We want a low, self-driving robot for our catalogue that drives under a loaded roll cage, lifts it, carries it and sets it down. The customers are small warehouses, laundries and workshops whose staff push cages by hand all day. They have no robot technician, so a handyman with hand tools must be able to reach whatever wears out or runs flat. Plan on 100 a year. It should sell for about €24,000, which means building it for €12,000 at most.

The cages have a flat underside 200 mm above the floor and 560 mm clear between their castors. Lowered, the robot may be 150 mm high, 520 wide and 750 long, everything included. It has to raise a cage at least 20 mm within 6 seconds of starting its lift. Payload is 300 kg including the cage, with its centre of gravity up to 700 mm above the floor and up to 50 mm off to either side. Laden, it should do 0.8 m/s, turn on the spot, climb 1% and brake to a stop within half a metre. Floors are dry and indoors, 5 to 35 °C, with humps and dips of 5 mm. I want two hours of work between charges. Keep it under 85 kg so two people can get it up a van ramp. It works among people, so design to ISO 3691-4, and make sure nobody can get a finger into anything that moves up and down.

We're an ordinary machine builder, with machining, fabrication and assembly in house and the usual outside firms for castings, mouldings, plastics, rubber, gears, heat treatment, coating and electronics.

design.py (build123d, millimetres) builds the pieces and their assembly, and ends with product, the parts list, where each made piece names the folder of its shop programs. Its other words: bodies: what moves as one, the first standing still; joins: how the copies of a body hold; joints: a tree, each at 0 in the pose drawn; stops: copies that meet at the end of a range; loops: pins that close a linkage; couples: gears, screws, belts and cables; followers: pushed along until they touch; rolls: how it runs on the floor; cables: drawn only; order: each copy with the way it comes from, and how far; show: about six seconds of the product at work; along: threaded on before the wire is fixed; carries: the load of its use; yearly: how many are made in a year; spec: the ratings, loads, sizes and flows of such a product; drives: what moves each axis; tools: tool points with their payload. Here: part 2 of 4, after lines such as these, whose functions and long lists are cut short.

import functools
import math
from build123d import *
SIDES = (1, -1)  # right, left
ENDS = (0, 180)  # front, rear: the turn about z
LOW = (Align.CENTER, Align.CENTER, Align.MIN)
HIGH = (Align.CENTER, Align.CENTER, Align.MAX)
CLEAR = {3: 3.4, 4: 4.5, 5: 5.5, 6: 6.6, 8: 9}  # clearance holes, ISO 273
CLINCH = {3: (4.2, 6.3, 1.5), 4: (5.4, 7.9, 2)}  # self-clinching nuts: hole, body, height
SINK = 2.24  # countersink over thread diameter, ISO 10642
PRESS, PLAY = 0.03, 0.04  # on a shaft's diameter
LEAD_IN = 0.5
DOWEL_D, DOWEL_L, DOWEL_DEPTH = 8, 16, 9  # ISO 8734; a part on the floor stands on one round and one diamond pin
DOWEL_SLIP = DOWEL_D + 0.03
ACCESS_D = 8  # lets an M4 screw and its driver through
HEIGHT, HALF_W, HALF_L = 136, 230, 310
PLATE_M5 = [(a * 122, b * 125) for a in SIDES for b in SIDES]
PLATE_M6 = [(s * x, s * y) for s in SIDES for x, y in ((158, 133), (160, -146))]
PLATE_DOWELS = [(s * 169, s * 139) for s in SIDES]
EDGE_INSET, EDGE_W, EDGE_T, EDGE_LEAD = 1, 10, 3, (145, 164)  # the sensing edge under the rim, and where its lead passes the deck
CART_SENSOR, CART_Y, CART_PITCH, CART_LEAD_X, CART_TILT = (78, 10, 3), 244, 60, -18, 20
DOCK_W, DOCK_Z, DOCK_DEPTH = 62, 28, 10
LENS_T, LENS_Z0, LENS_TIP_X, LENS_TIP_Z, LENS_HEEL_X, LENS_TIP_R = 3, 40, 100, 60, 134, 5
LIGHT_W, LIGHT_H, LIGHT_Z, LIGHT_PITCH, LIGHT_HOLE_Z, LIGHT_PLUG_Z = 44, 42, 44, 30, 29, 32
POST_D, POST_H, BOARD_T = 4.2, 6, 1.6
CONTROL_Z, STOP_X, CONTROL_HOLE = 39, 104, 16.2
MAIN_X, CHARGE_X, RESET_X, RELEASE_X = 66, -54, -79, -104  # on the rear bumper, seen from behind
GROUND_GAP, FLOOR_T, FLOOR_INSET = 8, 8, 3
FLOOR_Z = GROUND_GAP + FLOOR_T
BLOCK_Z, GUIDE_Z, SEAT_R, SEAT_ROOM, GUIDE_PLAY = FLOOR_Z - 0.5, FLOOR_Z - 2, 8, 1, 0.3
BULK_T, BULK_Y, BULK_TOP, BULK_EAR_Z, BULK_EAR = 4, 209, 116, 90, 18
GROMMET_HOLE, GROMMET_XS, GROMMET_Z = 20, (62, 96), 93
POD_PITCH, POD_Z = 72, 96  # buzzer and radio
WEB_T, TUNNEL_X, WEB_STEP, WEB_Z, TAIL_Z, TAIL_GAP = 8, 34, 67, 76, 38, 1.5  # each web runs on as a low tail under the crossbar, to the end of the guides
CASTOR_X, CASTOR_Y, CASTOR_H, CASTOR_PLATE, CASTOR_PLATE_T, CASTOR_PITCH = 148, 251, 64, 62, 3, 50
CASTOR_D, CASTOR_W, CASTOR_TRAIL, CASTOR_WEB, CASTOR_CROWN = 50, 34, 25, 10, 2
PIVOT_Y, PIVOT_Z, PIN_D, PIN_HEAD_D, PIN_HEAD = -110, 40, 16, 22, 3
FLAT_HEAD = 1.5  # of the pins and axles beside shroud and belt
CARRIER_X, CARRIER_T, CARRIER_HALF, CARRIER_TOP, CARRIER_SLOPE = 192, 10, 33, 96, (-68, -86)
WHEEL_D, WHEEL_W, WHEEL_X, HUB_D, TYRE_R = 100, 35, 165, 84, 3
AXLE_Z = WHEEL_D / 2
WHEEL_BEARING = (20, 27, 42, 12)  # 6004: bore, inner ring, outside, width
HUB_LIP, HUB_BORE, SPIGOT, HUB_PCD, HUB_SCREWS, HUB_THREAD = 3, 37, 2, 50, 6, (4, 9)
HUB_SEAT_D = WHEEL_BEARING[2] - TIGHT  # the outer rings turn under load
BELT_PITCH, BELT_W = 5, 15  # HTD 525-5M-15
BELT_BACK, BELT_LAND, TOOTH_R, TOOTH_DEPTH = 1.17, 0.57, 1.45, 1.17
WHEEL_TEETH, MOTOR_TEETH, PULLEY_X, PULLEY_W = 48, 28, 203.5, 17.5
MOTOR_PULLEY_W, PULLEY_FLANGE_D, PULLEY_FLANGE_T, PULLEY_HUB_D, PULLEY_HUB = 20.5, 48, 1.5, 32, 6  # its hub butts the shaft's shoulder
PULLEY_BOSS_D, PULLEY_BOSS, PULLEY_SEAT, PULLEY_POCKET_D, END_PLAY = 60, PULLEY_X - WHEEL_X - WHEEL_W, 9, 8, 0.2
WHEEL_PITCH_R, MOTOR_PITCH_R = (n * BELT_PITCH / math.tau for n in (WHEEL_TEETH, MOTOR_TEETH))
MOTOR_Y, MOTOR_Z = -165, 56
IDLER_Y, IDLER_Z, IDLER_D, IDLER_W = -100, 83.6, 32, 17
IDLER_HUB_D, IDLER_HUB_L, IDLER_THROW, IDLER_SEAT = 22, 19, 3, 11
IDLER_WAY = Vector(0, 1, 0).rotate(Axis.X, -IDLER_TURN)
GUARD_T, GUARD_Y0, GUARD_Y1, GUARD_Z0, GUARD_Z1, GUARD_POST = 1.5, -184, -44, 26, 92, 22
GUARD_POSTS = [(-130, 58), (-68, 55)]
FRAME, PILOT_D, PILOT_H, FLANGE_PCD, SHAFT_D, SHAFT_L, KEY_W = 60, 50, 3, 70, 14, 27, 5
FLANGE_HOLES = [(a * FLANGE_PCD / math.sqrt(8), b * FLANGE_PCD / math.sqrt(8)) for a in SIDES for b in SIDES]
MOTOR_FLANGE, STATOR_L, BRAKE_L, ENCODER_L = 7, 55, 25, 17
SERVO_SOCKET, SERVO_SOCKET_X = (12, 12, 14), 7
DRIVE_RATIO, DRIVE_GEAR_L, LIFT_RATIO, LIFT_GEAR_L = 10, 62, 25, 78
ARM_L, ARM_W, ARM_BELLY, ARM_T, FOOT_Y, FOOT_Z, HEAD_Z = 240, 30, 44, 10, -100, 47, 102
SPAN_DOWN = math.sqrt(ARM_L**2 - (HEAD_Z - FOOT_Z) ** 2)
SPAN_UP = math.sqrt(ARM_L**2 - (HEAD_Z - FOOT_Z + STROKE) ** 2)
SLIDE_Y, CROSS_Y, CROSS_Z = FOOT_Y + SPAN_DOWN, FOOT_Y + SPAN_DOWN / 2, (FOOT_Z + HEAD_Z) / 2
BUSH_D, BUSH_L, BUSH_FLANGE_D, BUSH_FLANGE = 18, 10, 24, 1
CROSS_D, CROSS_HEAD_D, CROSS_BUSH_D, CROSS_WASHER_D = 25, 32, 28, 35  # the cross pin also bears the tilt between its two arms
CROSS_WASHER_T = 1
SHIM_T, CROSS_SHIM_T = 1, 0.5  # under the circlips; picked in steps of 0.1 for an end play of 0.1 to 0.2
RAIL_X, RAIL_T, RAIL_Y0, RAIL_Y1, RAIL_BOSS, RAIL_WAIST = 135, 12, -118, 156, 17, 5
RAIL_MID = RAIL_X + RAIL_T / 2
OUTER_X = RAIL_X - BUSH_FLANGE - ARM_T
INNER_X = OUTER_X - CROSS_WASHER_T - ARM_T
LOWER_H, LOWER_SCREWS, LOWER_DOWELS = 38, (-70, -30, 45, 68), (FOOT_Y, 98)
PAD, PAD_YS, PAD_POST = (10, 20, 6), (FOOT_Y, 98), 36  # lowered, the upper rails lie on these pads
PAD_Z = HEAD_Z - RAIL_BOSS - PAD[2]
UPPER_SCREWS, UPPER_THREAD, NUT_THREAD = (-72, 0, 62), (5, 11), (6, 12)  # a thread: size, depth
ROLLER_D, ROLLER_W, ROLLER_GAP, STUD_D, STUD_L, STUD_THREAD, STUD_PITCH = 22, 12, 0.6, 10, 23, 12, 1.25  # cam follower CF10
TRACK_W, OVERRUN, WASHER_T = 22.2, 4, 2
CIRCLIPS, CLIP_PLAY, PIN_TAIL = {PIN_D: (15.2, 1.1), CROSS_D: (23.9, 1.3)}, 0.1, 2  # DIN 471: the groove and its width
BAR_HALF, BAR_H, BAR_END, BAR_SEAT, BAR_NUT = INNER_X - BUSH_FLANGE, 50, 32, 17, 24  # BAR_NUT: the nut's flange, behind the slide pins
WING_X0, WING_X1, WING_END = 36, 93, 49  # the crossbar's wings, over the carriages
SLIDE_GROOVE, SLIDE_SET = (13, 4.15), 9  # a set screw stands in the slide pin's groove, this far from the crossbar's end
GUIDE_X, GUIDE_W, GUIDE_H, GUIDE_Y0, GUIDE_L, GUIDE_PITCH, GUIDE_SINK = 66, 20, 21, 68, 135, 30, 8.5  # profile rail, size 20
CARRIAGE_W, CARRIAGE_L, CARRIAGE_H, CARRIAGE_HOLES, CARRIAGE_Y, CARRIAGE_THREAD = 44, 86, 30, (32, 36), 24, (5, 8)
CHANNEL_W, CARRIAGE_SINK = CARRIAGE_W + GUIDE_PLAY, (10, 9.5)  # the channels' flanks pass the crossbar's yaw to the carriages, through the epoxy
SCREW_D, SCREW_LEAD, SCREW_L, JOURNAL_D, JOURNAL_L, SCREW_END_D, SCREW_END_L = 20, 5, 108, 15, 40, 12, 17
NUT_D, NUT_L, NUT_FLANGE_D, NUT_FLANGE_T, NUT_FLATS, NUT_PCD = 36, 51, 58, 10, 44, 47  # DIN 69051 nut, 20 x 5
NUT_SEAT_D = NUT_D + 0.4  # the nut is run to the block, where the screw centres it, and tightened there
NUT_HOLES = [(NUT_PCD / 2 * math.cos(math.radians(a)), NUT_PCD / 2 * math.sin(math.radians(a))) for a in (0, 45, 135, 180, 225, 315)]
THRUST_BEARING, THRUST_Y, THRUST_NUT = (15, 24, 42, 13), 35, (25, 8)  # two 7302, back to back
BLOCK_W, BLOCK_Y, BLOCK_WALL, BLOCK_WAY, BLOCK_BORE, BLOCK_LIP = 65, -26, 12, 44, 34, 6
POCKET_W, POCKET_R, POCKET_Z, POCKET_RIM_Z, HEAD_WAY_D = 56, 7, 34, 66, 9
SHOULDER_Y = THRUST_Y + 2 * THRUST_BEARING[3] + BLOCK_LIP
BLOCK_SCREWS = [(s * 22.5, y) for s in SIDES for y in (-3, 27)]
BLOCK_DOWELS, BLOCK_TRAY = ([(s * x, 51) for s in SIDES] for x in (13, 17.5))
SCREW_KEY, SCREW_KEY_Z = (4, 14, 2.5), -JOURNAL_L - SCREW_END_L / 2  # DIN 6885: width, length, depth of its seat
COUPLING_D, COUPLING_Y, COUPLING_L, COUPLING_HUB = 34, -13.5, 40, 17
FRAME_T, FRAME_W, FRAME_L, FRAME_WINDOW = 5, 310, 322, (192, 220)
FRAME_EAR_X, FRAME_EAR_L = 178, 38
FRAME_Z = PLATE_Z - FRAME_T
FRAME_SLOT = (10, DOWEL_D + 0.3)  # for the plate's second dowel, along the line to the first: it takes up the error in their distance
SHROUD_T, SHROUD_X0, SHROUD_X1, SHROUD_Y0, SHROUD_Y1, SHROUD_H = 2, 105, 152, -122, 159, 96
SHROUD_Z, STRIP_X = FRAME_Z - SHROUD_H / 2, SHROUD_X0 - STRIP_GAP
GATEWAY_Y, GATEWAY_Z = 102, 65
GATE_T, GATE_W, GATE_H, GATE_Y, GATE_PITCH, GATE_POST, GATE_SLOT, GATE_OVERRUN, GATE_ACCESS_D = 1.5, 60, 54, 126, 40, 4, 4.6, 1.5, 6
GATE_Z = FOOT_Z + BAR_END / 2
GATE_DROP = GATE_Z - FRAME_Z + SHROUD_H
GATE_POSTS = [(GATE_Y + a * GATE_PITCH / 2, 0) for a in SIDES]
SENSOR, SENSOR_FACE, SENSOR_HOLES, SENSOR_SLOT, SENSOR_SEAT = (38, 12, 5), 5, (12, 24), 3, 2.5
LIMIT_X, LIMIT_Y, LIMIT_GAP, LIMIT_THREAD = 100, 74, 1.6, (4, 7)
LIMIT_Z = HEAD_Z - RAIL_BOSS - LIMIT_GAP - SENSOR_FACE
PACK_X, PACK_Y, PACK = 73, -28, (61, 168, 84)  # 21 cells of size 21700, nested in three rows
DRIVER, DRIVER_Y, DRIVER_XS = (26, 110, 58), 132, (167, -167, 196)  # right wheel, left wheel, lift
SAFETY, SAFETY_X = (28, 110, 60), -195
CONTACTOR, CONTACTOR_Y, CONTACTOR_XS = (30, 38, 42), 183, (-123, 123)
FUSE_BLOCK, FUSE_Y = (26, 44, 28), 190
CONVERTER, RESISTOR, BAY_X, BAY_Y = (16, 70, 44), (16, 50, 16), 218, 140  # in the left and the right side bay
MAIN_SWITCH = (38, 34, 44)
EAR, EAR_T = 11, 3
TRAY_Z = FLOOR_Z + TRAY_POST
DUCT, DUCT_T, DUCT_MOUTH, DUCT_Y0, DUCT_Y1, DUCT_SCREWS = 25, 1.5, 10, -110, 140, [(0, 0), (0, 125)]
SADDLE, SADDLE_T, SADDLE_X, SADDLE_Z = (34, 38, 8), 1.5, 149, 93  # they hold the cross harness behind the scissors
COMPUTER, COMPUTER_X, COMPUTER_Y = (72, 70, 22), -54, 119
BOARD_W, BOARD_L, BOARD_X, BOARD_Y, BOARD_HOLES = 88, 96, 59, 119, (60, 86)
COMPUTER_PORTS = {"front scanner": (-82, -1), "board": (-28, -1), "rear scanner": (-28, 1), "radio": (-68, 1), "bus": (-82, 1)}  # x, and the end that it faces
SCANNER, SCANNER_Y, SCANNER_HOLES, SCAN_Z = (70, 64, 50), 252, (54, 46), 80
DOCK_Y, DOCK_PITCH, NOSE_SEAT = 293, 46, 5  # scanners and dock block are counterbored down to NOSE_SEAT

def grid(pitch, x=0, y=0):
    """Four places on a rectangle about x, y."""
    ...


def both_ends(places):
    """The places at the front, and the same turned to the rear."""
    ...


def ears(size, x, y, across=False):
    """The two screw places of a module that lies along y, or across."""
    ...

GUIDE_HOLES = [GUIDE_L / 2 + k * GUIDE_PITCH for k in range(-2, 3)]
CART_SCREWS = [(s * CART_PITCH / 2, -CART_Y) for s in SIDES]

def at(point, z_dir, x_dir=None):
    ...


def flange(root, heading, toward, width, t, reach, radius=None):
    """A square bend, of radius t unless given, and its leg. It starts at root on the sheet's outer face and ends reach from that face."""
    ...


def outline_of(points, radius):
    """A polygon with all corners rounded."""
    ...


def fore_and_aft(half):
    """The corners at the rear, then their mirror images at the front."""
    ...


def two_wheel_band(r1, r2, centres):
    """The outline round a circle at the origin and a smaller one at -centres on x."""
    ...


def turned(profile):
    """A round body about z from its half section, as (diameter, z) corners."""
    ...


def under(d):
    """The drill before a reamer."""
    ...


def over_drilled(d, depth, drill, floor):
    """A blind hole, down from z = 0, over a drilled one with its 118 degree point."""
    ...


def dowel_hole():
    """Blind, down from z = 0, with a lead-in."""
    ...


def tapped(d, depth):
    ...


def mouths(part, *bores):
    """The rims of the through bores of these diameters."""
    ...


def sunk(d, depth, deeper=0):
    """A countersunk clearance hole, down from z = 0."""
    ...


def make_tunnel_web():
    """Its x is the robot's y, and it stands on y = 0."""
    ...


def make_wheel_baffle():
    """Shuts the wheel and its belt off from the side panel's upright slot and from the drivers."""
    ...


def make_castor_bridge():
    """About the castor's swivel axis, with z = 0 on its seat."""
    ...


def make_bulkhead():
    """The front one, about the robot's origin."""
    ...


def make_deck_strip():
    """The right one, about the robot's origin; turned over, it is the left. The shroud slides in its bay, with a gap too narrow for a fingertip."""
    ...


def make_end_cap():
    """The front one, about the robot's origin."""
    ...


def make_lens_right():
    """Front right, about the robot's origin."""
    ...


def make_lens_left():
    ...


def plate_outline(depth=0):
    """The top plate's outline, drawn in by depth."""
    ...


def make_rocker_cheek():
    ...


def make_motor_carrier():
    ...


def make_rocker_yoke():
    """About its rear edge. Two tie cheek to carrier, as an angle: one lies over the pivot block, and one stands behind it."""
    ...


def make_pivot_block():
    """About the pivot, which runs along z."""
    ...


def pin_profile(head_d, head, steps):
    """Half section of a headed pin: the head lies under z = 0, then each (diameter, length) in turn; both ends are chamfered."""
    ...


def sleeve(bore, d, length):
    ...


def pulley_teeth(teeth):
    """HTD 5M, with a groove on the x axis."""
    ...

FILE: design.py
def make_wheel_pulley():
    with BuildPart() as pulley:
        extrude(pulley_teeth(WHEEL_TEETH), amount=PULLEY_W)
        Cylinder(PULLEY_BOSS_D / 2, PULLEY_BOSS, align=HIGH)
        Cylinder((HUB_SEAT_D - PLAY) / 2, PULLEY_BOSS + SPIGOT - END_PLAY, align=HIGH)  # centres it, and holds the outer bearing in
        chamfer(pulley.edges().filter_by(GeomType.CIRCLE).sort_by(Axis.Z)[0], LEAD_IN)
        Hole(HUB_BORE / 2)
        with Locations((0, 0, PULLEY_W)):
            with PolarLocations(HUB_PCD / 2, HUB_SCREWS):
                CounterBoreHole(CLEAR[4] / 2, PULLEY_POCKET_D / 2, PULLEY_W - PULLEY_SEAT)
    return pulley.part


def make_belt_guard():
    with BuildPart() as guard:
        with BuildSketch():
            add(outline_of([(GUARD_Y0, GUARD_Z0), (GUARD_Y1, GUARD_Z0), (GUARD_Y1, GUARD_Z1), (GUARD_Y0, GUARD_Z1)], 6))
            with Locations(GUARD_POSTS):
                Circle(CLEAR[3] / 2, mode=Mode.SUBTRACT)
        extrude(amount=GUARD_T)
    return guard.part


# Lift

# The tracks run on past both ends of the travel: the rollers are no stops.
TRACK_L = SPAN_DOWN - SPAN_UP + 2 * OVERRUN
TRACK_MIDDLE = (SPAN_DOWN + SPAN_UP) / 2
LOWER_FOOT, UPPER_FOOT, LOWER_END = FOOT_Z - FLOOR_Z, FRAME_Z - HEAD_Z, PAD_YS[1] + PAD_POST / 2
LIMIT_HOLES = [at((LOWER_END - FOOT_Y, LIMIT_Z - u - FOOT_Z, RAIL_T / 2), (1, 0, 0)) for u in SENSOR_HOLES]


def on_rail(foot, ys):
    """Places on the face of a rail that lies foot under its pin; ys: on the robot."""
    return [at((y - FOOT_Y, -foot, RAIL_T / 2), (0, -1, 0)) for y in ys]


def make_lower_rail():
    """About the foot pin. A post at each end carries a landing pad, and the rear one takes a limit sensor."""
    with BuildPart() as rail:
        with BuildSketch() as shape:
            with Locations((PAD_YS[0] - FOOT_Y, -LOWER_FOOT)):
                Rectangle(PAD_YS[1] - PAD_YS[0], LOWER_H, align=(Align.MIN, Align.MIN))
            with Locations([(y - FOOT_Y, -LOWER_FOOT) for y in PAD_YS]):
                Rectangle(PAD_POST, PAD_Z - FLOOR_Z, align=(Align.CENTER, Align.MIN))
            fillet([v for v in shape.vertices() if v.Y > 0], 5)
            Circle(PIN_D / 2, mode=Mode.SUBTRACT)
        extrude(amount=RAIL_T)
        chamfer(mouths(rail, PIN_D), LEAD_IN)
        with Locations(on_rail(LOWER_FOOT, LOWER_SCREWS)):
            Hole(CLEAR[6] / 2)
        for hole, places in ((dowel_hole(), on_rail(LOWER_FOOT, LOWER_DOWELS)), (tapped(*LIMIT_THREAD), LIMIT_HOLES)):
            with Locations(places):
                add(hole, mode=Mode.SUBTRACT)
    return rail.part


def make_upper_rail():
    """About the head pin, upside down."""
    x0, x1 = RAIL_Y0 - FOOT_Y, RAIL_Y1 - FOOT_Y
    step, waist = RAIL_BOSS - RAIL_WAIST, (-x0, SPAN_UP - OVERRUN - RAIL_BOSS)
    with BuildPart() as rail:
        with BuildSketch() as shape:
            Polygon((x0, -UPPER_FOOT), (x1, -UPPER_FOOT), (x1, RAIL_BOSS), (waist[1], RAIL_BOSS), (waist[1] - step, RAIL_WAIST), (waist[0] + step, RAIL_WAIST), (waist[0], RAIL_BOSS), (x0, RAIL_BOSS), align=None)
            fillet([v for v in shape.vertices() if v.Y > 0], 8)
            Circle(PIN_D / 2, mode=Mode.SUBTRACT)
            with Locations((TRACK_MIDDLE, 0)):  # the roller's track
                SlotCenterToCenter(TRACK_L, TRACK_W, mode=Mode.SUBTRACT)
        extrude(amount=RAIL_T)
        chamfer(mouths(rail, PIN_D), LEAD_IN)
        hole = tapped(*UPPER_THREAD)
        with Locations(on_rail(UPPER_FOOT, UPPER_SCREWS)):
            add(hole, mode=Mode.SUBTRACT)
    return rail.part


OUTER_BORES, INNER_BORES = (BUSH_D, CROSS_D, STUD_D), (BUSH_D, CROSS_BUSH_D, BUSH_D)


def arm(bores):
    """It tapers from the cross pin to both ends."""
    half = two_wheel_band(ARM_BELLY / 2, ARM_W / 2, ARM_L / 2)
    with BuildPart() as link:
        with BuildSketch():
            with Locations([Pos(ARM_L / 2, 0) * Rot(0, 0, end) for end in ENDS]):
                add(half)
            for k, d in enumerate(bores):
                with Locations((k * ARM_L / 2, 0)):
                    Circle(d / 2, mode=Mode.SUBTRACT)
        extrude(amount=ARM_T)
        chamfer(mouths(link, *bores), LEAD_IN)
    return link.part


def make_outer_arm():
    return arm(OUTER_BORES)


def make_inner_arm():
    return arm(INNER_BORES)


def clipped(d, seat, *stack):
    """Steps of a scissor pin: the press seat, the journal through all that is stacked on it, the circlip's groove and the tail."""
    return [(d + PRESS, seat), (d - PLAY, sum(stack)), CIRCLIPS[d], (d - PLAY, PIN_TAIL)]


PIN_SPACER_L = RAIL_X - OUTER_X
FOOT_PIN = clipped(PIN_D, RAIL_T, BUSH_FLANGE, ARM_T, SHIM_T)
CROSS_PIN = clipped(CROSS_D, ARM_T, CROSS_WASHER_T, ARM_T, CROSS_WASHER_T, CROSS_SHIM_T)
HEAD_PIN = clipped(PIN_D, RAIL_T, PIN_SPACER_L, BUSH_FLANGE, ARM_T, SHIM_T)
SLIDE_HEAD_X = INNER_X + ARM_T + 0.3
SLIDE_PIN = [(PIN_D - PLAY, SLIDE_HEAD_X - BAR_HALF + SLIDE_SET - SLIDE_GROOVE[1] / 2), SLIDE_GROOVE, (PIN_D - PLAY, BAR_SEAT - SLIDE_SET - SLIDE_GROOVE[1] / 2 - 1)]


def make_foot_pin():
    return turned(pin_profile(PIN_HEAD_D, FLAT_HEAD, FOOT_PIN))


def make_cross_pin():
    return turned(pin_profile(CROSS_HEAD_D, PIN_HEAD, CROSS_PIN))


def make_head_pin():
    return turned(pin_profile(PIN_HEAD_D, FLAT_HEAD, HEAD_PIN))


def make_slide_pin():
    return turned(pin_profile(PIN_HEAD_D, PIN_HEAD, SLIDE_PIN))


def make_pin_spacer():
    return sleeve(PIN_D + 0.1, PIN_HEAD_D, PIN_SPACER_L)


CARRIAGE_TOP, RELIEF_X, RELIEF_TOP = GUIDE_Z + CARRIAGE_H - FOOT_Z, TUNNEL_X - TAIL_GAP, TAIL_Z + TAIL_GAP - FOOT_Z
CARRIAGE_SCREWS = [at((x, BAR_H / 2, z), (0, 1, 0)) for s in SIDES for x, z in grid(CARRIAGE_HOLES, s * GUIDE_X, CARRIAGE_Y)]
SLIDE_SETS = [at((s * (BAR_HALF - SLIDE_SET), BAR_END / 2, 0), (0, 1, 0)) for s in SIDES]


def make_crossbar():
    """The slide pins lie along x and the ball screw along z; y is up. Its ends are stepped down to pass under the followers' nuts."""
    half = [(BAR_HALF, -BAR_END / 2), (BAR_HALF, BAR_END / 2), (WING_X1, BAR_END / 2), (WING_X1, WING_END), (WING_X0, WING_END), (WING_X0, BAR_NUT)]
    with BuildPart() as bar:
        with BuildSketch(Plane.XZ):
            Polygon(*half, *[(-x, z) for x, z in reversed(half)], align=None)
        extrude(amount=BAR_H / 2, both=True)
        with BuildSketch():
            with Locations([(s * GUIDE_X, CARRIAGE_TOP) for s in SIDES]):
                Rectangle(CHANNEL_W, BAR_H, align=(Align.CENTER, Align.MAX))
            with Locations([(s * (RELIEF_X + GUIDE_X) / 2, RELIEF_TOP) for s in SIDES]):
                Rectangle(GUIDE_X - RELIEF_X, BAR_H, align=(Align.CENTER, Align.MAX))  # over the webs' tails
            with Locations([(s * BAR_HALF, BAR_END / 2) for s in SIDES]):
                Rectangle(2 * (BAR_HALF - WING_X1), BAR_H, align=(Align.CENTER, Align.MIN))
            Circle(NUT_SEAT_D / 2)
        extrude(amount=WING_END, both=True, mode=Mode.SUBTRACT)
        chamfer(max(mouths(bar, NUT_SEAT_D), key=lambda rim: rim.center().Z), LEAD_IN)
        thread, seat = tapped(*NUT_THREAD), over_drilled(PIN_D, BAR_SEAT, under(PIN_D), BAR_SEAT + 1)
        with Locations([(x, y, BAR_NUT) for x, y in NUT_HOLES]):
            add(thread, mode=Mode.SUBTRACT)
        with Locations([at((s * BAR_HALF, 0, 0), (s, 0, 0)) for s in SIDES]):
            add(seat, mode=Mode.SUBTRACT)
        chamfer([rim for rim in mouths(bar, PIN_D) if abs(rim.center().X) > BAR_HALF - 1], LEAD_IN)
        with Locations(CARRIAGE_SCREWS):
            CounterBoreHole(CLEAR[5] / 2, CARRIAGE_SINK[0] / 2, CARRIAGE_SINK[1])
        with Locations(SLIDE_SETS):
            Cylinder(4 / 2, BAR_END / 2, align=HIGH, mode=Mode.SUBTRACT)
    return bar.part


BLOCK_L, BLOCK_H, BLOCK_FOOT, BLOCK_SEAT = SHOULDER_Y - BLOCK_Y, TRAY_Z - BLOCK_Z, BLOCK_Z - FOOT_Z, THRUST_Y - BLOCK_Y


def on_block(places, z, up=True):
    """Places of the robot's plan, at the height z, as they lie in the bearing block."""
    return [at((x, z - FOOT_Z, y - BLOCK_Y), (0, 1 if up else -1, 0)) for x, y in places]


def make_bearing_block():
    """Reducer bracket and bearing housing in one. The screw runs along z, from the reducer's face; y is up."""
    _, _, seat, width = THRUST_BEARING
    pilot, lip, window = PILOT_H + 1, BLOCK_SEAT + width, BLOCK_SEAT - BLOCK_WALL
    bore = [(PILOT_D + 2 * LEAD_IN, 0), (PILOT_D, LEAD_IN), (PILOT_D, pilot), (BLOCK_WAY, pilot), (BLOCK_WAY, BLOCK_SEAT), (seat + 2 * LEAD_IN, BLOCK_SEAT), (seat, BLOCK_SEAT + LEAD_IN), (seat, lip),
            (BLOCK_BORE, lip), (BLOCK_BORE, BLOCK_L - width), (seat, BLOCK_L - width), (seat, BLOCK_L - LEAD_IN), (seat + 2 * LEAD_IN, BLOCK_L)]
    with BuildPart() as block:
        with BuildSketch():
            with Locations((0, BLOCK_FOOT)):
                Rectangle(BLOCK_W, BLOCK_H, align=(Align.CENTER, Align.MIN))
            with Locations(FLANGE_HOLES):  # the reducer's screws, and the driver's way to them from the rear
                Circle(CLEAR[5] / 2, mode=Mode.SUBTRACT)
        extrude(amount=BLOCK_L)
        add(turned([(0, 0), *bore, (0, BLOCK_L)]), mode=Mode.SUBTRACT)
        with Locations([(x, y, BLOCK_WALL) for x, y in FLANGE_HOLES if y < 0]):
            Cylinder(HEAD_WAY_D / 2, BLOCK_L, align=LOW, mode=Mode.SUBTRACT)
        for z, across, radius in ((POCKET_RIM_Z, BLOCK_W + 4, 1), (POCKET_Z, POCKET_W, POCKET_R)):  # the window over coupling and lock nut
            with BuildSketch(Plane((0, z - FOOT_Z, BLOCK_WALL + window / 2), x_dir=(1, 0, 0), z_dir=(0, 1, 0))):
                RectangleRounded(across, window, radius)
            extrude(amount=BLOCK_H, mode=Mode.SUBTRACT)
        with Locations(on_block(BLOCK_SCREWS, POCKET_Z)):
            Hole(CLEAR[6] / 2)
        for hole, places in ((dowel_hole(), on_block(BLOCK_DOWELS, BLOCK_Z, up=False)), (tapped(4, 9), on_block(BLOCK_TRAY, TRAY_Z))):
            with Locations(places):
                add(hole, mode=Mode.SUBTRACT)
    return block.part


def make_lift_frame():
    with BuildPart() as frame:
        with BuildSketch():
            side = fore_and_aft([(FRAME_EAR_X, FRAME_L / 2), (FRAME_EAR_X, FRAME_L / 2 - FRAME_EAR_L), (FRAME_W / 2, FRAME_L / 2 - FRAME_EAR_L)])
            add(outline_of(both_ends(side[::-1]), 6))
            RectangleRounded(*FRAME_WINDOW, 12, mode=Mode.SUBTRACT)
            for d, places in ((5, PLATE_M5), (6, PLATE_M6), (DOWEL_SLIP, PLATE_DOWELS[:1])):
                with Locations(places):
                    Circle(d / 2, mode=Mode.SUBTRACT)
            x, y = PLATE_DOWELS[1]
            with Locations((x, y)):
                SlotOverall(*FRAME_SLOT, rotation=math.degrees(math.atan2(y, x)), mode=Mode.SUBTRACT)
        extrude(amount=FRAME_T)
        chamfer(mouths(frame, DOWEL_SLIP), LEAD_IN)
        hole = sunk(5, FRAME_T)
        with Locations([(s * RAIL_MID, y, FRAME_T) for s in SIDES for y in UPPER_SCREWS]):
            add(hole, mode=Mode.SUBTRACT)
    return frame.part


# A shroud's sheets are drawn as seen from the right, about half their height: their x is the robot's y.

def make_shroud():
    """The outer wall, with its outside on z = 0, and both end walls."""
    t, ends = SHROUD_T, (SHROUD_Y1 - 2 * SHROUD_T, SHROUD_Y0 + 2 * SHROUD_T)
    with BuildPart() as shroud:
        with BuildSketch():
            with Locations((sum(ends) / 2, 0)):
                Rectangle(ends[0] - ends[1], SHROUD_H)
            with Locations(GATE_POSTS):
                Circle(GATE_ACCESS_D / 2, mode=Mode.SUBTRACT)  # the driver's way to the gate's screws
        extrude(amount=-t)
        for s, end in zip(SIDES, ends):
            add(flange((end, 0, 0), (s, 0, 0), (0, 0, -1), SHROUD_H, t, SHROUD_X1 - SHROUD_X0))
    return shroud.part


def make_shroud_wall():
    front, rear, top, lintel = SHROUD_Y0 + SHROUD_T, SHROUD_Y1 - SHROUD_T, SHROUD_H / 2, GATEWAY_Z - SHROUD_Z
    with BuildPart() as wall:
        with BuildSketch() as shape:
            Polygon((front, -top), (GATEWAY_Y, -top), (GATEWAY_Y, lintel), (rear, lintel), (rear, top), (front, top), align=None)
            fillet(shape.vertices().group_by(Axis.X)[1], 2)
            with Locations(GATE_POSTS):
                Circle(POST_D / 2, mode=Mode.SUBTRACT)
        extrude(amount=SHROUD_T)
    return wall.part


def make_shroud_gate():
    play = (GATE_SLOT - POST_D) / 2
    low, high = play - GATE_OVERRUN, GATE_DROP - play
    with BuildPart() as gate:
        with BuildSketch():
            with Locations((GATE_Y, GATE_Z - SHROUD_Z)):
                RectangleRounded(GATE_W, GATE_H, 2, align=(Align.CENTER, Align.MIN))
            with Locations([(y, (low + high) / 2) for y, _ in GATE_POSTS]):
                SlotCenterToCenter(high - low, GATE_SLOT, rotation=90, mode=Mode.SUBTRACT)
        extrude(amount=GATE_T)
    return gate.part


# Circuit boards

def make_light_board():
    with BuildPart() as board:
        with BuildSketch():
            RectangleRounded(LIGHT_W, LIGHT_H, 2)
            with Locations([(a * LIGHT_PITCH / 2, LIGHT_HOLE_Z - LIGHT_Z) for a in SIDES]):
                Circle(3.2 / 2, mode=Mode.SUBTRACT)
        extrude(amount=BOARD_T)
    return board.part


def make_interface_board():
    with BuildPart() as board:
        with BuildSketch():
            RectangleRounded(BOARD_W, BOARD_L, 2)
            with Locations(grid(BOARD_HOLES)):
                Circle(3.2 / 2, mode=Mode.SUBTRACT)
        extrude(amount=BOARD_T)
    return board.part


# Standard parts

KEY = {3: 2.5, 4: 3, 5: 4, 6: 5, 8: 6}  # socket across flats, ISO 4762
SMALL_KEY = {3: 2, 4: 2.5, 5: 3, 6: 4, 8: 5}  # ISO 7380 and ISO 10642


def screw(head, d, length, key, top, depth):
    """head: the half section above the shank, from the shank's edge up."""
    tip = min(0.12 * d, 0.6)
    with BuildPart() as part:
        add(turned([(0, -length), (d - 2 * tip, -length), (d, tip - length), *head, (0, top)]))
        with BuildSketch(Plane.XY.offset(top)):
            RegularPolygon(key / 2, 6, major_radius=False)
        extrude(amount=-depth, mode=Mode.SUBTRACT)
    return part.part


@functools.cache
def make_cap_screw(d, length):
    head = {3: 5.5, 4: 7, 5: 8.5, 6: 10, 8: 13}[d]
    return screw([(d, 0), (head, 0), (head, 0.9 * d), (head - 0.2 * d, d)], d, length, KEY[d], d, 0.55 * d)


@functools.cache
def make_button_screw(d, length):
    head, top = 1.9 * d, 0.55 * d
    return screw([(d, 0), (head, 0), (head, 0.15 * top), (0.9 * head, 0.4 * top), (0.68 * head, 0.78 * top), (0.45 * head, top)], d, length, SMALL_KEY[d], top, 0.6 * top)


@functools.cache
def make_flanged_screw(d, length):
    rim, top = 2.3 * d, 0.55 * d
    return screw([(d, 0), (rim, 0), (rim, 0.4 * top), (1.7 * d, 0.4 * top), (1.3 * d, 0.78 * top), (0.85 * d, top)], d, length, SMALL_KEY[d], top, 0.6 * top)


@functools.cache
def make_sunk_screw(d, length):
    return screw([(d, (d - SINK * d) / 2), (SINK * d, 0)], d, length, SMALL_KEY[d], 0, 0.44 * d)


@functools.cache
def make_set_screw(d, length):
    return screw([(d, 0)], d, length, d / 2, 0, 0.5 * d)


def make_hex_nut(d, flats, height):
    with BuildPart() as nut:
        with BuildSketch():
            RegularPolygon(flats / 2, 6, major_radius=False)
            Circle(d / 2, mode=Mode.SUBTRACT)
        extrude(amount=height)
    return nut.part


def make_nylon_nut(d, flats, height, collar):
    with BuildPart() as nut:
        add(make_hex_nut(d, flats, height))
        add(turned([(d, height), (flats - 1, height), (flats - 1, height + collar - 1), (flats - 3, height + collar), (d, height + collar)]))
    return nut.part


def make_clinch_nut(d):
    shank, body, height = CLINCH[d]
    return turned([(d, -0.9), (shank, -0.9), (shank, 0), (body, 0), (body, height), (d, height)])


def make_ring(bore, d, height):
    with BuildPart() as ring:
        Cylinder(d / 2, height, align=LOW)
        Hole(bore / 2)
    return ring.part


def make_disc(d, height):
    with BuildPart() as disc:
        Cylinder(d / 2, height, align=LOW)
        chamfer(disc.edges().filter_by(GeomType.CIRCLE), 0.4)
    return disc.part


def make_diamond_pin():
    """Its upper half bears only toward +y and -y."""
    with BuildPart() as pin:
        add(make_disc(DOWEL_D, DOWEL_L))
        with BuildSketch(Plane.XY.offset(DOWEL_L / 2)):
            Circle(DOWEL_D)
            Polygon((0, -0.65 * DOWEL_D), (0.4 * DOWEL_D, 0), (0, 0.65 * DOWEL_D), (-0.4 * DOWEL_D, 0), align=None, mode=Mode.SUBTRACT)
        extrude(amount=DOWEL_L / 2, mode=Mode.SUBTRACT)
    return pin.part


def make_pad(size):
    with BuildPart() as pad:
        Box(*size, align=LOW)
    return pad.part


def make_lock_nut(d, outside, height):
    """DIN 981; its narrow face lies on z = 0."""
    with BuildPart() as nut:
        add(turned([(d, 0), (d + 6, 0), (outside, 1.5), (outside, height), (d, height)]))
        with PolarLocations(outside / 2, 4):
            Box(4, 4, 2 * height, mode=Mode.SUBTRACT)
    return nut.part


def make_standoff(d, flats, length, stud):
    with BuildPart() as post:
        with BuildSketch():
            RegularPolygon(flats / 2, 6, major_radius=False)
        extrude(amount=length)
        Cylinder(d / 2, stud, align=HIGH)
        with Locations((0, 0, length)):
            Cylinder(d / 2, min(3 * d, length - 1), align=HIGH, mode=Mode.SUBTRACT)
    return post.part

def make_circlip(d):
    groove, width = CIRCLIPS[d]
    with BuildPart() as clip:
        with BuildSketch():
            with Locations((0, -0.4)):
                Circle(groove / 2 + 0.11 * d)
            with Locations([(s * 2.6, groove / 2 + 1.6) for s in SIDES]):
                Circle(2)
                Circle(0.85, mode=Mode.SUBTRACT)
            Circle(groove / 2, mode=Mode.SUBTRACT)
            Rectangle(1.6, d, align=(Align.CENTER, Align.MIN), mode=Mode.SUBTRACT)
        extrude(amount=width - CLIP_PLAY)
    return clip.part


def make_bush():
    end = BUSH_FLANGE - BUSH_L
    return turned([(PIN_D, BUSH_FLANGE), (PIN_D, end), (BUSH_D - 0.6, end), (BUSH_D, end + 0.6), (BUSH_D, 0), (BUSH_FLANGE_D, 0), (BUSH_FLANGE_D, BUSH_FLANGE)])


def make_bearing_inner(size):
    return make_ring(size[0], size[1], size[3])


def make_bearing_outer(size):
    _, inner, d, width = size
    bore, seal = inner + 0.1, d - 7
    return turned([(bore, 0.4), (seal, 0.4), (seal, 0), (d - 0.6, 0), (d, 0.3), (d, width - 0.3), (d - 0.6, width), (seal, width), (seal, width - 0.4), (bore, width - 0.4)])


def make_grommet():
    """Its flange seats on z = 0; four barbed fingers spring out behind the sheet."""
    d, bore, barb, end = GROMMET_HOLE - 0.1, GROMMET_HOLE - 3, -BULK_T - 0.1, -BULK_T - 3
    with BuildPart() as bush:
        add(turned([(bore + 2, 1.5), (bore, 0.5), (bore, end), (d - 1, end), (d + 1.1, barb), (d, barb), (d, 0), (d + 4, 0), (d + 4, 1.5)]))
        with PolarLocations(d / 2, 4):
            Box(6, 2, -end, align=HIGH, mode=Mode.SUBTRACT)
    return bush.part


def make_follower_stud():
    top = ROLLER_W + 2 * ROLLER_GAP
    return screw([(STUD_D, 0), (16, 0), (16, 0.5), (12, 0.5), (12, top - 0.5), (16, top - 0.5), (16, top)], STUD_D, STUD_L, 5, top, 5)


def make_follower_roller():
    return sleeve(12.04, ROLLER_D, ROLLER_W)


# Bought units

def key_rib(d, width, z0, z1):
    """A DIN 6885 key as it stands out of a shaft along z, toward +y."""
    with BuildPart() as rib:
        with Locations((0, d / 2, z0)):
            Box(width, width - 1, z1 - z0, align=LOW)
    return rib.part


def motor_section(z0, length, socket_x=None):
    with BuildPart() as section:
        with BuildSketch(Plane.XY.offset(z0)) as shape:
            Rectangle(FRAME, FRAME)
            chamfer(shape.vertices(), 16)
        extrude(amount=length)
        if socket_x:
            with Locations((socket_x, (FRAME + SERVO_SOCKET[1]) / 2, z0 + length / 2)):
                Box(*SERVO_SOCKET)  # socket, with its keyed plug
    return section.part


def square_flange(z0, t, hole, depth):
    with BuildPart() as plate:
        with BuildSketch(Plane.XY.offset(z0)):
            RectangleRounded(FRAME, FRAME, 3)
        extrude(amount=t)
        with Locations([(x, y, z0) for x, y in FLANGE_HOLES]):
            Cylinder(hole / 2, depth, align=LOW, mode=Mode.SUBTRACT)
    return plate.part


def make_servo_stator():
    with BuildPart() as stator:
        add(motor_section(-STATOR_L, STATOR_L - MOTOR_FLANGE))
        add(square_flange(-MOTOR_FLANGE, MOTOR_FLANGE, CLEAR[4], MOTOR_FLANGE))
        Cylinder(PILOT_D / 2 - 0.01, PILOT_H, align=LOW)
        Hole(SHAFT_D / 2 + 0.03)
        with Locations((0, 0, -10)):
            Cylinder(15, STATOR_L - 17, align=HIGH, mode=Mode.SUBTRACT)
    return stator.part


def make_servo_rotor():
    tail, drum0, drum1 = 7 - STATOR_L - BRAKE_L - ENCODER_L, 7.1 - STATOR_L, -10.1
    with BuildPart() as rotor:
        add(turned([(0, tail), (SHAFT_D, tail), (SHAFT_D, drum0), (29, drum0), (29, drum1), (SHAFT_D, drum1), (SHAFT_D, 25), (0, 25)]))
        add(key_rib(SHAFT_D, KEY_W, 6, 22))
    return rotor.part


def make_servo_brake():
    with BuildPart() as brake:
        add(motor_section(-STATOR_L - BRAKE_L, BRAKE_L, -SERVO_SOCKET_X))
        Hole(SHAFT_D / 2 + 0.2)
    return brake.part


def make_servo_encoder():
    with BuildPart() as encoder:
        add(motor_section(-STATOR_L - BRAKE_L - ENCODER_L, ENCODER_L, SERVO_SOCKET_X))
        with Locations((0, 0, -STATOR_L - BRAKE_L)):
            Cylinder(SHAFT_D / 2 + 0.2, ENCODER_L - 5, align=HIGH, mode=Mode.SUBTRACT)
    return encoder.part


def make_reducer_housing(length):
    back = -length
    with BuildPart() as housing:
        Cylinder(FRAME / 2 - 0.5, length, align=HIGH)
        add(square_flange(-10, 10, 5, 10))
        add(square_flange(back, 20, 4, 12))
        Cylinder(PILOT_D / 2 - 0.01, PILOT_H, align=LOW)
        room = [(PILOT_D, back), (PILOT_D, back + 3.2), (28.06, back + 3.2), (28.06, back + 27.9), (44.4, back + 27.9), (44.4, -15.9), (20.06, -15.9), (20.06, PILOT_H)]
        add(turned([(0, back), *room, (0, PILOT_H)]), mode=Mode.SUBTRACT)
    return housing.part


def make_reducer_input(length):
    z = -length
    with BuildPart() as hub:
        add(turned([(SHAFT_D, z + 3.5), (28, z + 3.5), (28, z + 27.8), (10, z + 27.8), (10, z + 38), (0, z + 38), (0, z + 25.2), (SHAFT_D, z + 25.2)]))
        add(key_rib(SHAFT_D, KEY_W, z, z + 25.2), mode=Mode.SUBTRACT)
    return hub.part


def make_reducer_output(length):
    z = -length
    with BuildPart() as carrier:
        add(turned([(0, z + 38.2), (10.2, z + 38.2), (10.2, z + 28), (44, z + 28), (44, -16), (20, -16), (20, PILOT_H + 1), (SHAFT_D, PILOT_H + 1), (SHAFT_D, SHAFT_L), (0, SHAFT_L)]))
        add(key_rib(SHAFT_D, KEY_W, 11, SHAFT_L - 1))
    return carrier.part


def make_motor_pulley():
    """z = 0 on the flange beside the hub."""
    with BuildPart() as pulley:
        extrude(pulley_teeth(MOTOR_TEETH), amount=MOTOR_PULLEY_W)
        with Locations((0, 0, 0), (0, 0, MOTOR_PULLEY_W - PULLEY_FLANGE_T)):
            Cylinder(PULLEY_FLANGE_D / 2, PULLEY_FLANGE_T, align=LOW)  # the flanges guide the belt
        Cylinder(PULLEY_HUB_D / 2, PULLEY_HUB, align=HIGH)
        Hole(SHAFT_D / 2)
        add(key_rib(SHAFT_D, KEY_W, -PULLEY_HUB, MOTOR_PULLEY_W), mode=Mode.SUBTRACT)
        with Locations(at((0, 0, MOTOR_PULLEY_W / 2), (0, 1, 0))):
            Cylinder(4 / 2, FRAME, align=LOW, mode=Mode.SUBTRACT)
    return pulley.part


def belt_legs():
    """Round wheel pulley, tension roller and motor pulley, about the axle: centre, pitch radius, the angles at which the belt meets and leaves it, and the run to the next.
    The roller bends the belt the other way, so its radius counts negative."""
    rims = [(Vector(), WHEEL_PITCH_R), (Vector(IDLER_Y, IDLER_Z - AXLE_Z), -IDLER_D / 2 - BELT_BACK), (Vector(MOTOR_Y, MOTOR_Z - AXLE_Z), MOTOR_PITCH_R)]
    spans = [(b - a, r - q) for (a, r), (b, q) in zip(rims, rims[1:] + rims[:1])]
    leaves = [math.atan2(span.Y, span.X) % math.tau - math.acos(step / span.length) for span, step in spans]
    runs = [math.sqrt(span.length**2 - step**2) for span, step in spans]
    return [(*rim, *rest) for rim, *rest in zip(rims, [leaves[-1] - math.tau, *leaves], leaves, runs)]


def on_rim(centre, radius, angle):
    return centre + Vector(math.cos(angle), math.sin(angle)) * radius


def belt_teeth():
    """Their middles; one lies straight behind the axle."""
    legs, teeth = belt_legs(), []
    s = -legs[0][2] * WHEEL_PITCH_R % BELT_PITCH
    for centre, radius, meet, leave, run in legs:
        wrap = radius * (leave - meet)
        while s < wrap + run:
            teeth.append(on_rim(on_rim(centre, radius - TOOTH_DEPTH, meet + min(s, wrap) / radius), max(s - wrap, 0), leave + math.pi / 2))
            s += BELT_PITCH
        s -= wrap + run
    return teeth


def belt_band(depth):
    """What lies inside the belt, from depth under its pitch line."""
    wraps = [[on_rim(centre, radius - depth, angle) for angle in (meet, (meet + leave) / 2, leave)] for centre, radius, meet, leave, _ in belt_legs()]
    with BuildSketch() as band:
        with BuildLine():
            for wrap, following in zip(wraps, wraps[1:] + wraps[:1]):
                ThreePointArc(*wrap)
                Line(wrap[-1], following[0])
        make_face()
    return band.sketch


def make_belt():
    with BuildPart() as belt:
        with BuildSketch():
            add(belt_band(-BELT_BACK))
            add(belt_band(BELT_LAND), mode=Mode.SUBTRACT)
            with Locations(belt_teeth()):
                Circle(TOOTH_R)
        extrude(amount=BELT_W)
    return belt.part


def make_idler_hub():
    """It stands on z = 0. A key in the hexagon socket turns it about its screw."""
    with BuildPart() as hub:
        add(make_disc(IDLER_HUB_D, IDLER_HUB_L))
        with Locations((IDLER_THROW, 0, IDLER_HUB_L)):
            CounterBoreHole(CLEAR[6] / 2, 11 / 2, IDLER_HUB_L - IDLER_SEAT)
        with BuildSketch(Plane((-2 * IDLER_THROW, 0, IDLER_HUB_L))):
            RegularPolygon(2, 6, major_radius=False, rotation=30)
        extrude(amount=-5, mode=Mode.SUBTRACT)
    return hub.part


def make_idler_roller():
    return sleeve(IDLER_HUB_D + PLAY, IDLER_D, IDLER_W)


SCREW_KEY_PLACE = at((0, SCREW_END_D / 2 - SCREW_KEY[2], SCREW_KEY_Z), (0, 1, 0), (0, 0, 1))


def make_screw_key():
    with BuildPart() as key:
        with BuildSketch():
            SlotOverall(SCREW_KEY[1], SCREW_KEY[0])
        extrude(amount=SCREW_KEY[0])
    return key.part


def make_ball_screw():
    end = -JOURNAL_L - SCREW_END_L
    with BuildPart() as spindle:
        add(turned([(0, end), (SCREW_END_D, end), (SCREW_END_D, -JOURNAL_L), (JOURNAL_D, -JOURNAL_L), (JOURNAL_D, 0), (SCREW_D, 0), (SCREW_D, SCREW_L), (0, SCREW_L)]))
        add(SCREW_KEY_PLACE * make_screw_key(), mode=Mode.SUBTRACT)
    return spindle.part


def make_ball_nut():
    """Its flange seats on z = 0."""
    with BuildPart() as nut:
        with BuildSketch():
            Circle(NUT_FLANGE_D / 2)
            Rectangle(NUT_FLANGE_D, NUT_FLATS, mode=Mode.INTERSECT)
            with Locations(NUT_HOLES):
                Circle(CLEAR[6] / 2, mode=Mode.SUBTRACT)
        extrude(amount=NUT_FLANGE_T)
        Cylinder(NUT_D / 2 - 0.01, NUT_L - NUT_FLANGE_T, align=HIGH)
        Hole(SCREW_D / 2)
    return nut.part


COUPLING_SETS = [(COUPLING_HUB / 2 - 1, SHAFT_D / 2 + 2), (COUPLING_L - COUPLING_HUB / 2, SCREW_END_D / 2 + 1.5)]  # along it, and the key's top


def make_coupling():
    far = COUPLING_L - COUPLING_HUB
    rim = [(COUPLING_D, 0), (COUPLING_D, 14), (COUPLING_D - 2, 14), (COUPLING_D - 2, COUPLING_L - 14), (COUPLING_D, COUPLING_L - 14), (COUPLING_D, COUPLING_L)]
    with BuildPart() as coupling:
        add(turned([(0, COUPLING_HUB), (SHAFT_D, COUPLING_HUB), (SHAFT_D, 0), *rim, (SCREW_END_D, COUPLING_L), (SCREW_END_D, far), (0, far)]))
        add(key_rib(SHAFT_D, KEY_W, 0, COUPLING_HUB), mode=Mode.SUBTRACT)
        add(key_rib(SCREW_END_D, 4, far, COUPLING_L), mode=Mode.SUBTRACT)
        with Locations([at((0, 0, z), (0, 1, 0)) for z, _ in COUPLING_SETS]):
            Cylinder(4 / 2, COUPLING_D, align=LOW, mode=Mode.SUBTRACT)
    return coupling.part


def guide_section(grow=0):
    """The profile rail's section, with the flanks that the rollers run on."""
    half = [(GUIDE_W / 2, 0), (GUIDE_W / 2, 6), (GUIDE_W / 2 - 3, 9), (GUIDE_W / 2 - 3, 14), (GUIDE_W / 2, 17), (GUIDE_W / 2, GUIDE_H + grow)]
    return [(s * (x + grow), z) for s in SIDES for x, z in half[::s]]


def make_guide_rail():
    """Along y, from 0."""
    with BuildPart() as rail:
        with BuildSketch(Plane.XZ):
            Polygon(*guide_section(), align=None)
        extrude(amount=-GUIDE_L)
        with Locations([(0, y, GUIDE_H) for y in GUIDE_HOLES]):
            CounterBoreHole(6 / 2, 9.5 / 2, GUIDE_SINK)
    return rail.part


def make_guide_carriage():
    """Along y, with z = 0 under its rail."""
    with BuildPart() as carriage:
        with Locations((0, 0, CARRIAGE_H)):
            Box(CARRIAGE_W, 58, CARRIAGE_H - 5, align=HIGH)
        with Locations((0, 0, CARRIAGE_H - 1)):
            Box(CARRIAGE_W - 1, CARRIAGE_L, CARRIAGE_H - 6, align=HIGH)  # end caps and seals
        with BuildSketch(Plane.XZ):
            Polygon(*guide_section(0.03), align=None)
        extrude(amount=CARRIAGE_L, both=True, mode=Mode.SUBTRACT)
        with Locations([(x, y, CARRIAGE_H) for x, y in grid(CARRIAGE_HOLES)]):
            Cylinder(CARRIAGE_THREAD[0] / 2, CARRIAGE_THREAD[1], align=HIGH, mode=Mode.SUBTRACT)
    return carriage.part


CASTOR_DROP = CASTOR_H - CASTOR_D / 2


def make_castor_plate():
    with BuildPart() as plate:
        with BuildSketch():
            RectangleRounded(CASTOR_PLATE, CASTOR_PLATE, 6)
            with GridLocations(CASTOR_PITCH, CASTOR_PITCH, 2, 2):
                Circle(CLEAR[5] / 2, mode=Mode.SUBTRACT)
        extrude(amount=-CASTOR_PLATE_T)
        add(turned([(0, -1), (0, -10), (34, -10), (34, -7), (28, -7), (28, -1)]))  # the swivel's inner race
    return plate.part


def make_castor_fork():
    with BuildPart() as fork:
        add(turned([(0, -10.05), (0, -13), (46, -13), (46, -3.05), (28.06, -3.05), (28.06, -6.95), (34.06, -6.95), (34.06, -10.05)]))
        with BuildSketch(Plane.YZ):
            add(outline_of([(-16, -11), (-16, -20), (CASTOR_TRAIL - 8, -CASTOR_DROP - 11), (CASTOR_TRAIL + 11, -CASTOR_DROP - 11), (CASTOR_TRAIL + 11, -CASTOR_DROP + 8), (20, -11)], 2))
            with Locations((CASTOR_TRAIL, -CASTOR_DROP)):
                Circle(6.03, mode=Mode.SUBTRACT)
        extrude(amount=CASTOR_WEB / 2, both=True)
    return fork.part


def make_castor_wheels():
    """Two crowned wheels that turn each by itself on one axle, drawn as one piece"""
    inner, outer, rim = CASTOR_WEB / 2 + 0.2, CASTOR_W / 2, CASTOR_D / 2 - CASTOR_CROWN
    with BuildPart() as wheels:
        with BuildSketch(Plane.XZ):
            with BuildLine():
                Polyline((rim, outer), (18, outer), (17, outer - 2), (0, outer - 2), (0, 0), (6, 0), (6, inner), (rim, inner))
                ThreePointArc((rim, inner), (CASTOR_D / 2, (inner + outer) / 2), (rim, outer))
            make_face()
        revolve(axis=Axis.Z)
        mirror(about=Plane.XY)
    return wheels.part


SOCKET = (12, 12, 8)


def module(size, sockets, hole_xs=(0,), grooves=0):
    """A cased unit that lies along y, with an ear at each end and sockets on top."""
    width, length, height = size
    with BuildPart() as case:
        with BuildSketch():
            RectangleRounded(width, length + 2 * EAR, 3)
            with Locations([(x, y) for x in hole_xs for _, y in ears(size, 0, 0)]):
                Circle(CLEAR[4] / 2, mode=Mode.SUBTRACT)
        extrude(amount=EAR_T)
        with BuildSketch():
            RectangleRounded(width, length, 2)
        extrude(amount=height)
        if grooves:  # cooling fins on one side
            with Locations((width / 2, 0, height / 2 + 2)):
                with GridLocations(0, length / (grooves + 1), 1, grooves):
                    Box(6, 4, height - 10, mode=Mode.SUBTRACT)
        if sockets:
            with Locations([(x, y, height) for x, y in sockets]):
                Box(*SOCKET, align=LOW)
    return case.part


DRIVER_PORTS = {"encoder": -44, "motor": -22, "control": 0, "bus": 22, "power": 44}
SAFETY_PORTS = {"supply": -45, "drivers": -27, "link": -9, "bus": 9, "inputs": 27, "coils": 45}
CONTACTOR_PORTS, FUSE_PORTS, CONVERTER_PORTS = {"in": 11, "out": -11}, {"battery": -15, "drive": 0, "small": 15}, {"in": 20, "out": -20}
PACK_PORT = PACK[1] / 2 - 12


def make_servo_driver():
    return module(DRIVER, [(0, y) for y in DRIVER_PORTS.values()], grooves=11)


def make_safety_controller():
    return module(SAFETY, [(0, y) for y in SAFETY_PORTS.values()])


def make_battery_pack():
    return module(PACK, [(0, PACK_PORT)], hole_xs=(-20, 20))


def make_contactor():
    return module(CONTACTOR, [(0, y) for y in CONTACTOR_PORTS.values()])


def make_fuse_block():
    return module(FUSE_BLOCK, [(0, y) for y in FUSE_PORTS.values()])


def make_converter():
    return module(CONVERTER, [(0, y) for y in CONVERTER_PORTS.values()])


def make_precharge_resistor():
    return module(RESISTOR, [(0, 0)])


def make_cable_duct():
    """Its y is the robot's. The leads are pushed in between the two lips."""
    with BuildPart() as duct:
        with BuildSketch(Plane.XZ.offset(-DUCT_Y1)):
            Rectangle(DUCT, DUCT, align=(Align.CENTER, Align.MIN))
            with Locations((0, DUCT_T)):
                for width, height in ((DUCT - 2 * DUCT_T, DUCT - 2 * DUCT_T), (DUCT_MOUTH, DUCT)):
                    Rectangle(width, height, align=(Align.CENTER, Align.MIN), mode=Mode.SUBTRACT)
        extrude(amount=DUCT_Y1 - DUCT_Y0)
        with Locations(DUCT_SCREWS):
            Hole(CLEAR[3] / 2)
    return duct.part


def make_wire_saddle():
    """It sticks on with its face x = 0, and opens at the top."""
    depth, height, width = SADDLE
    with BuildPart() as saddle:
        with BuildSketch():
            with Locations((depth / 2, 0)):
                RectangleRounded(depth, height, 3)
                RectangleRounded(depth - 2 * SADDLE_T, height - 2 * SADDLE_T, 3 - SADDLE_T, mode=Mode.SUBTRACT)
                Rectangle(1, height, align=(Align.CENTER, Align.MIN), mode=Mode.SUBTRACT)
        extrude(amount=width / 2, both=True)
    return saddle.part


def make_sensing_edge():
    with BuildPart() as edge:
        with BuildSketch():
            add(plate_outline(EDGE_INSET))
            add(plate_outline(EDGE_INSET + EDGE_W), mode=Mode.SUBTRACT)
        extrude(amount=-EDGE_T)
    return edge.part


def make_computer():
    with BuildPart() as computer:
        add(module(COMPUTER, [], grooves=7))
        with Locations([(x - COMPUTER_X, end * COMPUTER[1] / 2, COMPUTER[2] / 2) for x, end in COMPUTER_PORTS.values()]):
            Box(10, 6, 8)  # sockets
    return computer.part


POD = (20, POD_PITCH - EAR - 1, 10)


def make_radio():
    return module(POD, [])


def make_buzzer():
    with BuildPart() as buzzer:
        add(module(POD, []))
        with Locations((0, 0, POD[2])):
            with GridLocations(5, 5, 3, 5):
                Cylinder(1.2, 2, align=HIGH, mode=Mode.SUBTRACT)
    return buzzer.part


def make_scanner():
    width, depth, height = SCANNER
    beam = SCAN_Z - FLOOR_Z
    with BuildPart() as scanner:
        with BuildSketch():
            RectangleRounded(width, depth, 6)
        extrude(amount=height)
        add(turned([(0, height), (46, height), (56, beam + 8), (58, beam + 8), (58, beam + 17), (54, beam + 19), (0, beam + 19)]))  # window and hood
        with Locations((-width / 2, 10, height - 12)):
            Box(16, 12, 12)  # socket
        with Locations([(x, y, height) for x, y in grid(SCANNER_HOLES)]):
            CounterBoreHole(CLEAR[4] / 2, ACCESS_D / 2, height - NOSE_SEAT)
    return scanner.part


def make_limit_sensor():
    """It senses along the z axis, or from its tip; the lead leaves its other end."""
    with BuildPart() as sensor:
        with Locations((SENSOR[0] / 2 - SENSOR_FACE, 0)):
            Box(*SENSOR, align=LOW)
        with BuildSketch():
            with Locations([(x, 0) for x in SENSOR_HOLES]):
                SlotCenterToCenter(SENSOR_SLOT, CLEAR[4])
        with BuildSketch(Plane((sum(SENSOR_HOLES) / 2, 0, SENSOR_SEAT))):
            SlotCenterToCenter(SENSOR_HOLES[1] - SENSOR_HOLES[0] + SENSOR_SLOT, ACCESS_D)
        extrude(amount=SENSOR[2], mode=Mode.SUBTRACT)
    return sensor.part


def make_dock_block():
    height = DOCK_Z - FLOOR_Z - 1
    with BuildPart() as block:
        Box(DOCK_W - 2, 14, height, align=LOW)
        with Locations([(s * 14, -7, height / 2) for s in SIDES]):
            Box(20, 2, 8)  # the two contacts
        with Locations([(s * DOCK_PITCH / 2, 0, height) for s in SIDES]):
            CounterBoreHole(CLEAR[4] / 2, ACCESS_D / 2, height - NOSE_SEAT)
    return block.part


def make_cart_sensor():
    with BuildPart() as sensor:
        with BuildSketch():
            RectangleRounded(*CART_SENSOR[:2], 3)
        extrude(amount=CART_SENSOR[2])
        with Locations([(x, 0, CART_SENSOR[2]) for x, _ in CART_SCREWS]):
            add(sunk(3, CART_SENSOR[2]), mode=Mode.SUBTRACT)
        with Locations(Pos(0, -CART_SENSOR[1] / 4, CART_SENSOR[2]) * Rot(CART_TILT, 0, 0)):
            Box(12, 3, 1.6, mode=Mode.SUBTRACT)  # its window leans outward, so that the whole cone of 24 degrees clears the top plate
    return sensor.part


STOP_COLLAR_D, STOP_COLLAR_H, STOP_HEAD_D, STOP_RISE, BARREL_D, BARREL_L = 28, 6, 30, 20, 16, 10
CONTROL_DEPTH, SHORT_DEPTH = 28, 18  # short bodies in front of the castors


def make_stop_body():
    """16 mm panel device: its collar seats on z = 0."""
    with BuildPart() as body:
        add(turned([(0, -BARREL_L), (BARREL_D, -BARREL_L), (BARREL_D, 0), (STOP_COLLAR_D, 0), (STOP_COLLAR_D, STOP_COLLAR_H), (13.2, STOP_COLLAR_H), (13.2, -4), (0, -4)]))
        with Locations((0, 0, -BARREL_L)):
            Box(11, 11, SHORT_DEPTH - BARREL_L, align=HIGH)  # two NC contacts
    return body.part


def make_stop_head():
    with BuildPart() as head:
        with Locations((0, 0, STOP_RISE)):
            Cylinder(STOP_HEAD_D / 2, STOP_RISE - STOP_COLLAR_H - 4, align=HIGH)
        fillet(head.edges().group_by(Axis.Z)[-1], 5)
        Cylinder(6.5, STOP_RISE - 1, align=LOW)
    return head.part


def make_panel_device(rise, depth=CONTROL_DEPTH):
    """A 16 mm push button, selector or socket."""
    return turned([(0, -depth), (14, -depth), (14, -BARREL_L), (BARREL_D, -BARREL_L), (BARREL_D, 0), (19, 0), (19, 1), (17, 2), (13, 2), (13, rise), (0, rise)])


def make_main_switch():
    """Its case seats on z = 0, behind the bumper; the toggle stands out of the threaded bush."""
    with BuildPart() as switch:
        Box(*MAIN_SWITCH, align=HIGH)
        Cylinder(BARREL_D / 2, BARREL_L, align=LOW)
        Cylinder(3, 2 * BARREL_L, align=LOW)
    return switch.part


# Places. On both sides a round part's z points outward or inward, and its y up.

UP, DOWN, FORE, AFT = (0, 0, 1), (0, 0, -1), (0, -1, 0), (0, 1, 0)


def outward(s, x, y, z):
    return at((s * x, y, z), (s, 0, 0), (0, s, 0))


def inward(s, x, y, z):
    return at((s * x, y, z), (-s, 0, 0), (0, -s, 0))


def upright(s, x, t, y=0, z=0):
    """A plate along the robot whose inboard face is at x."""
    return outward(1, x if s > 0 else -x - t, y, z)


def level(s, x, y, z, t):
    """A plate that lies on the height z; the left one is turned over."""
    return at((s * x, y, z + t * (s < 0)), (0, 0, s), (s, 0, 0))


def on_screw(y):
    """On the ball screw's axis, z to the rear."""
    return at((0, y, FOOT_Z), AFT, (-1, 0, 0))


def facing_front(y):
    return at((0, y, FOOT_Z), FORE, (1, 0, 0))


def on_floor(places, height):
    return [Pos(x, y, FLOOR_Z + height) for x, y in places]


def diamond(pair):
    """The second pin of a pair: it is relieved along the line to the first."""
    (x0, y0), (x, y) = pair
    return at((x, y, GROUND_GAP), UP, (x0 - x, y0 - y, 0))


def on_bumper(end, x, depth=0):
    return Rot(0, 0, end) * at((x, LENS_T + depth - HALF_L, CONTROL_Z), FORE, (1, 0, 0))


def on_bulkhead(end):
    return Rot(0, 0, end) * at((0, -BULK_Y, POD_Z), FORE, (0, 0, -1))


CASTORS = [(s * CASTOR_X, e * CASTOR_Y) for e in (-1, 1) for s in SIDES]  # front right, front left, rear right, rear left
REDUCERS = [outward(s, CARRIER_X, MOTOR_Y, MOTOR_Z) for s in SIDES]
MOTORS = [place * Pos(0, 0, -DRIVE_GEAR_L) for place in REDUCERS] + [on_screw(BLOCK_Y - LIFT_GEAR_L)]
WHEELS = [outward(s, WHEEL_X, 0, AXLE_Z) for s in SIDES]
FRONT_TOOTH = min(belt_teeth(), key=lambda tooth: tooth.X) - Vector(MOTOR_Y, MOTOR_Z - AXLE_Z)
SHAFTS = [place * Rot(0, 0, s * math.degrees(math.atan(FRONT_TOOTH.Y / FRONT_TOOTH.X))) for s, place in zip(SIDES, REDUCERS)]  # turned into mesh with the belt
IDLERS = [at((s * (CARRIER_X + CARRIER_T), IDLER_Y, IDLER_Z), (s, 0, 0), IDLER_WAY) for s in SIDES]
LIMITS = [at((LIMIT_X, LIMIT_Y, FLOOR_Z), UP, AFT), at((RAIL_MID, LOWER_END, LIMIT_Z), AFT, DOWN)]  # upper, lower
GATE_X = SHROUD_X0 + (SHROUD_T + GATE_POST - GATE_T) / 2
BEARING_XS = (WHEEL_X + HUB_LIP, WHEEL_X + WHEEL_W - SPIGOT - WHEEL_BEARING[3])
THRUST_YS = (SHOULDER_Y - THRUST_BEARING[3], THRUST_Y)
END_PINS = [(OUTER_X, FOOT_Y, FOOT_Z), (INNER_X, FOOT_Y, HEAD_Z)]  # inboard face of the bushed arm
FOLLOWERS = [outward(s, OUTER_X + ARM_T, SLIDE_Y, HEAD_Z) for s in SIDES]
CORNERS = [(Rot(0, 0, end), s) for end in ENDS for s in SIDES]
LIGHT_DEPTH = LENS_T + POST_H + BOARD_T
CONTROLS = [(0, STOP_X), (180, STOP_X), (180, CHARGE_X), (180, RESET_X), (180, RELEASE_X)]
ACROSS = Rot(0, 0, -90)

if __name__ == "__main__":
    bulkhead, web, baffle, bridge, strip, cap = make_bulkhead(), make_tunnel_web(), make_wheel_baffle(), make_castor_bridge(), make_deck_strip(), make_end_cap()
    lens_right, lens_left, light_board = make_lens_right(), make_lens_left(), make_light_board()
    cheek, carrier, yoke, pivot_block = make_rocker_cheek(), make_motor_carrier(), make_rocker_yoke(), make_pivot_block()
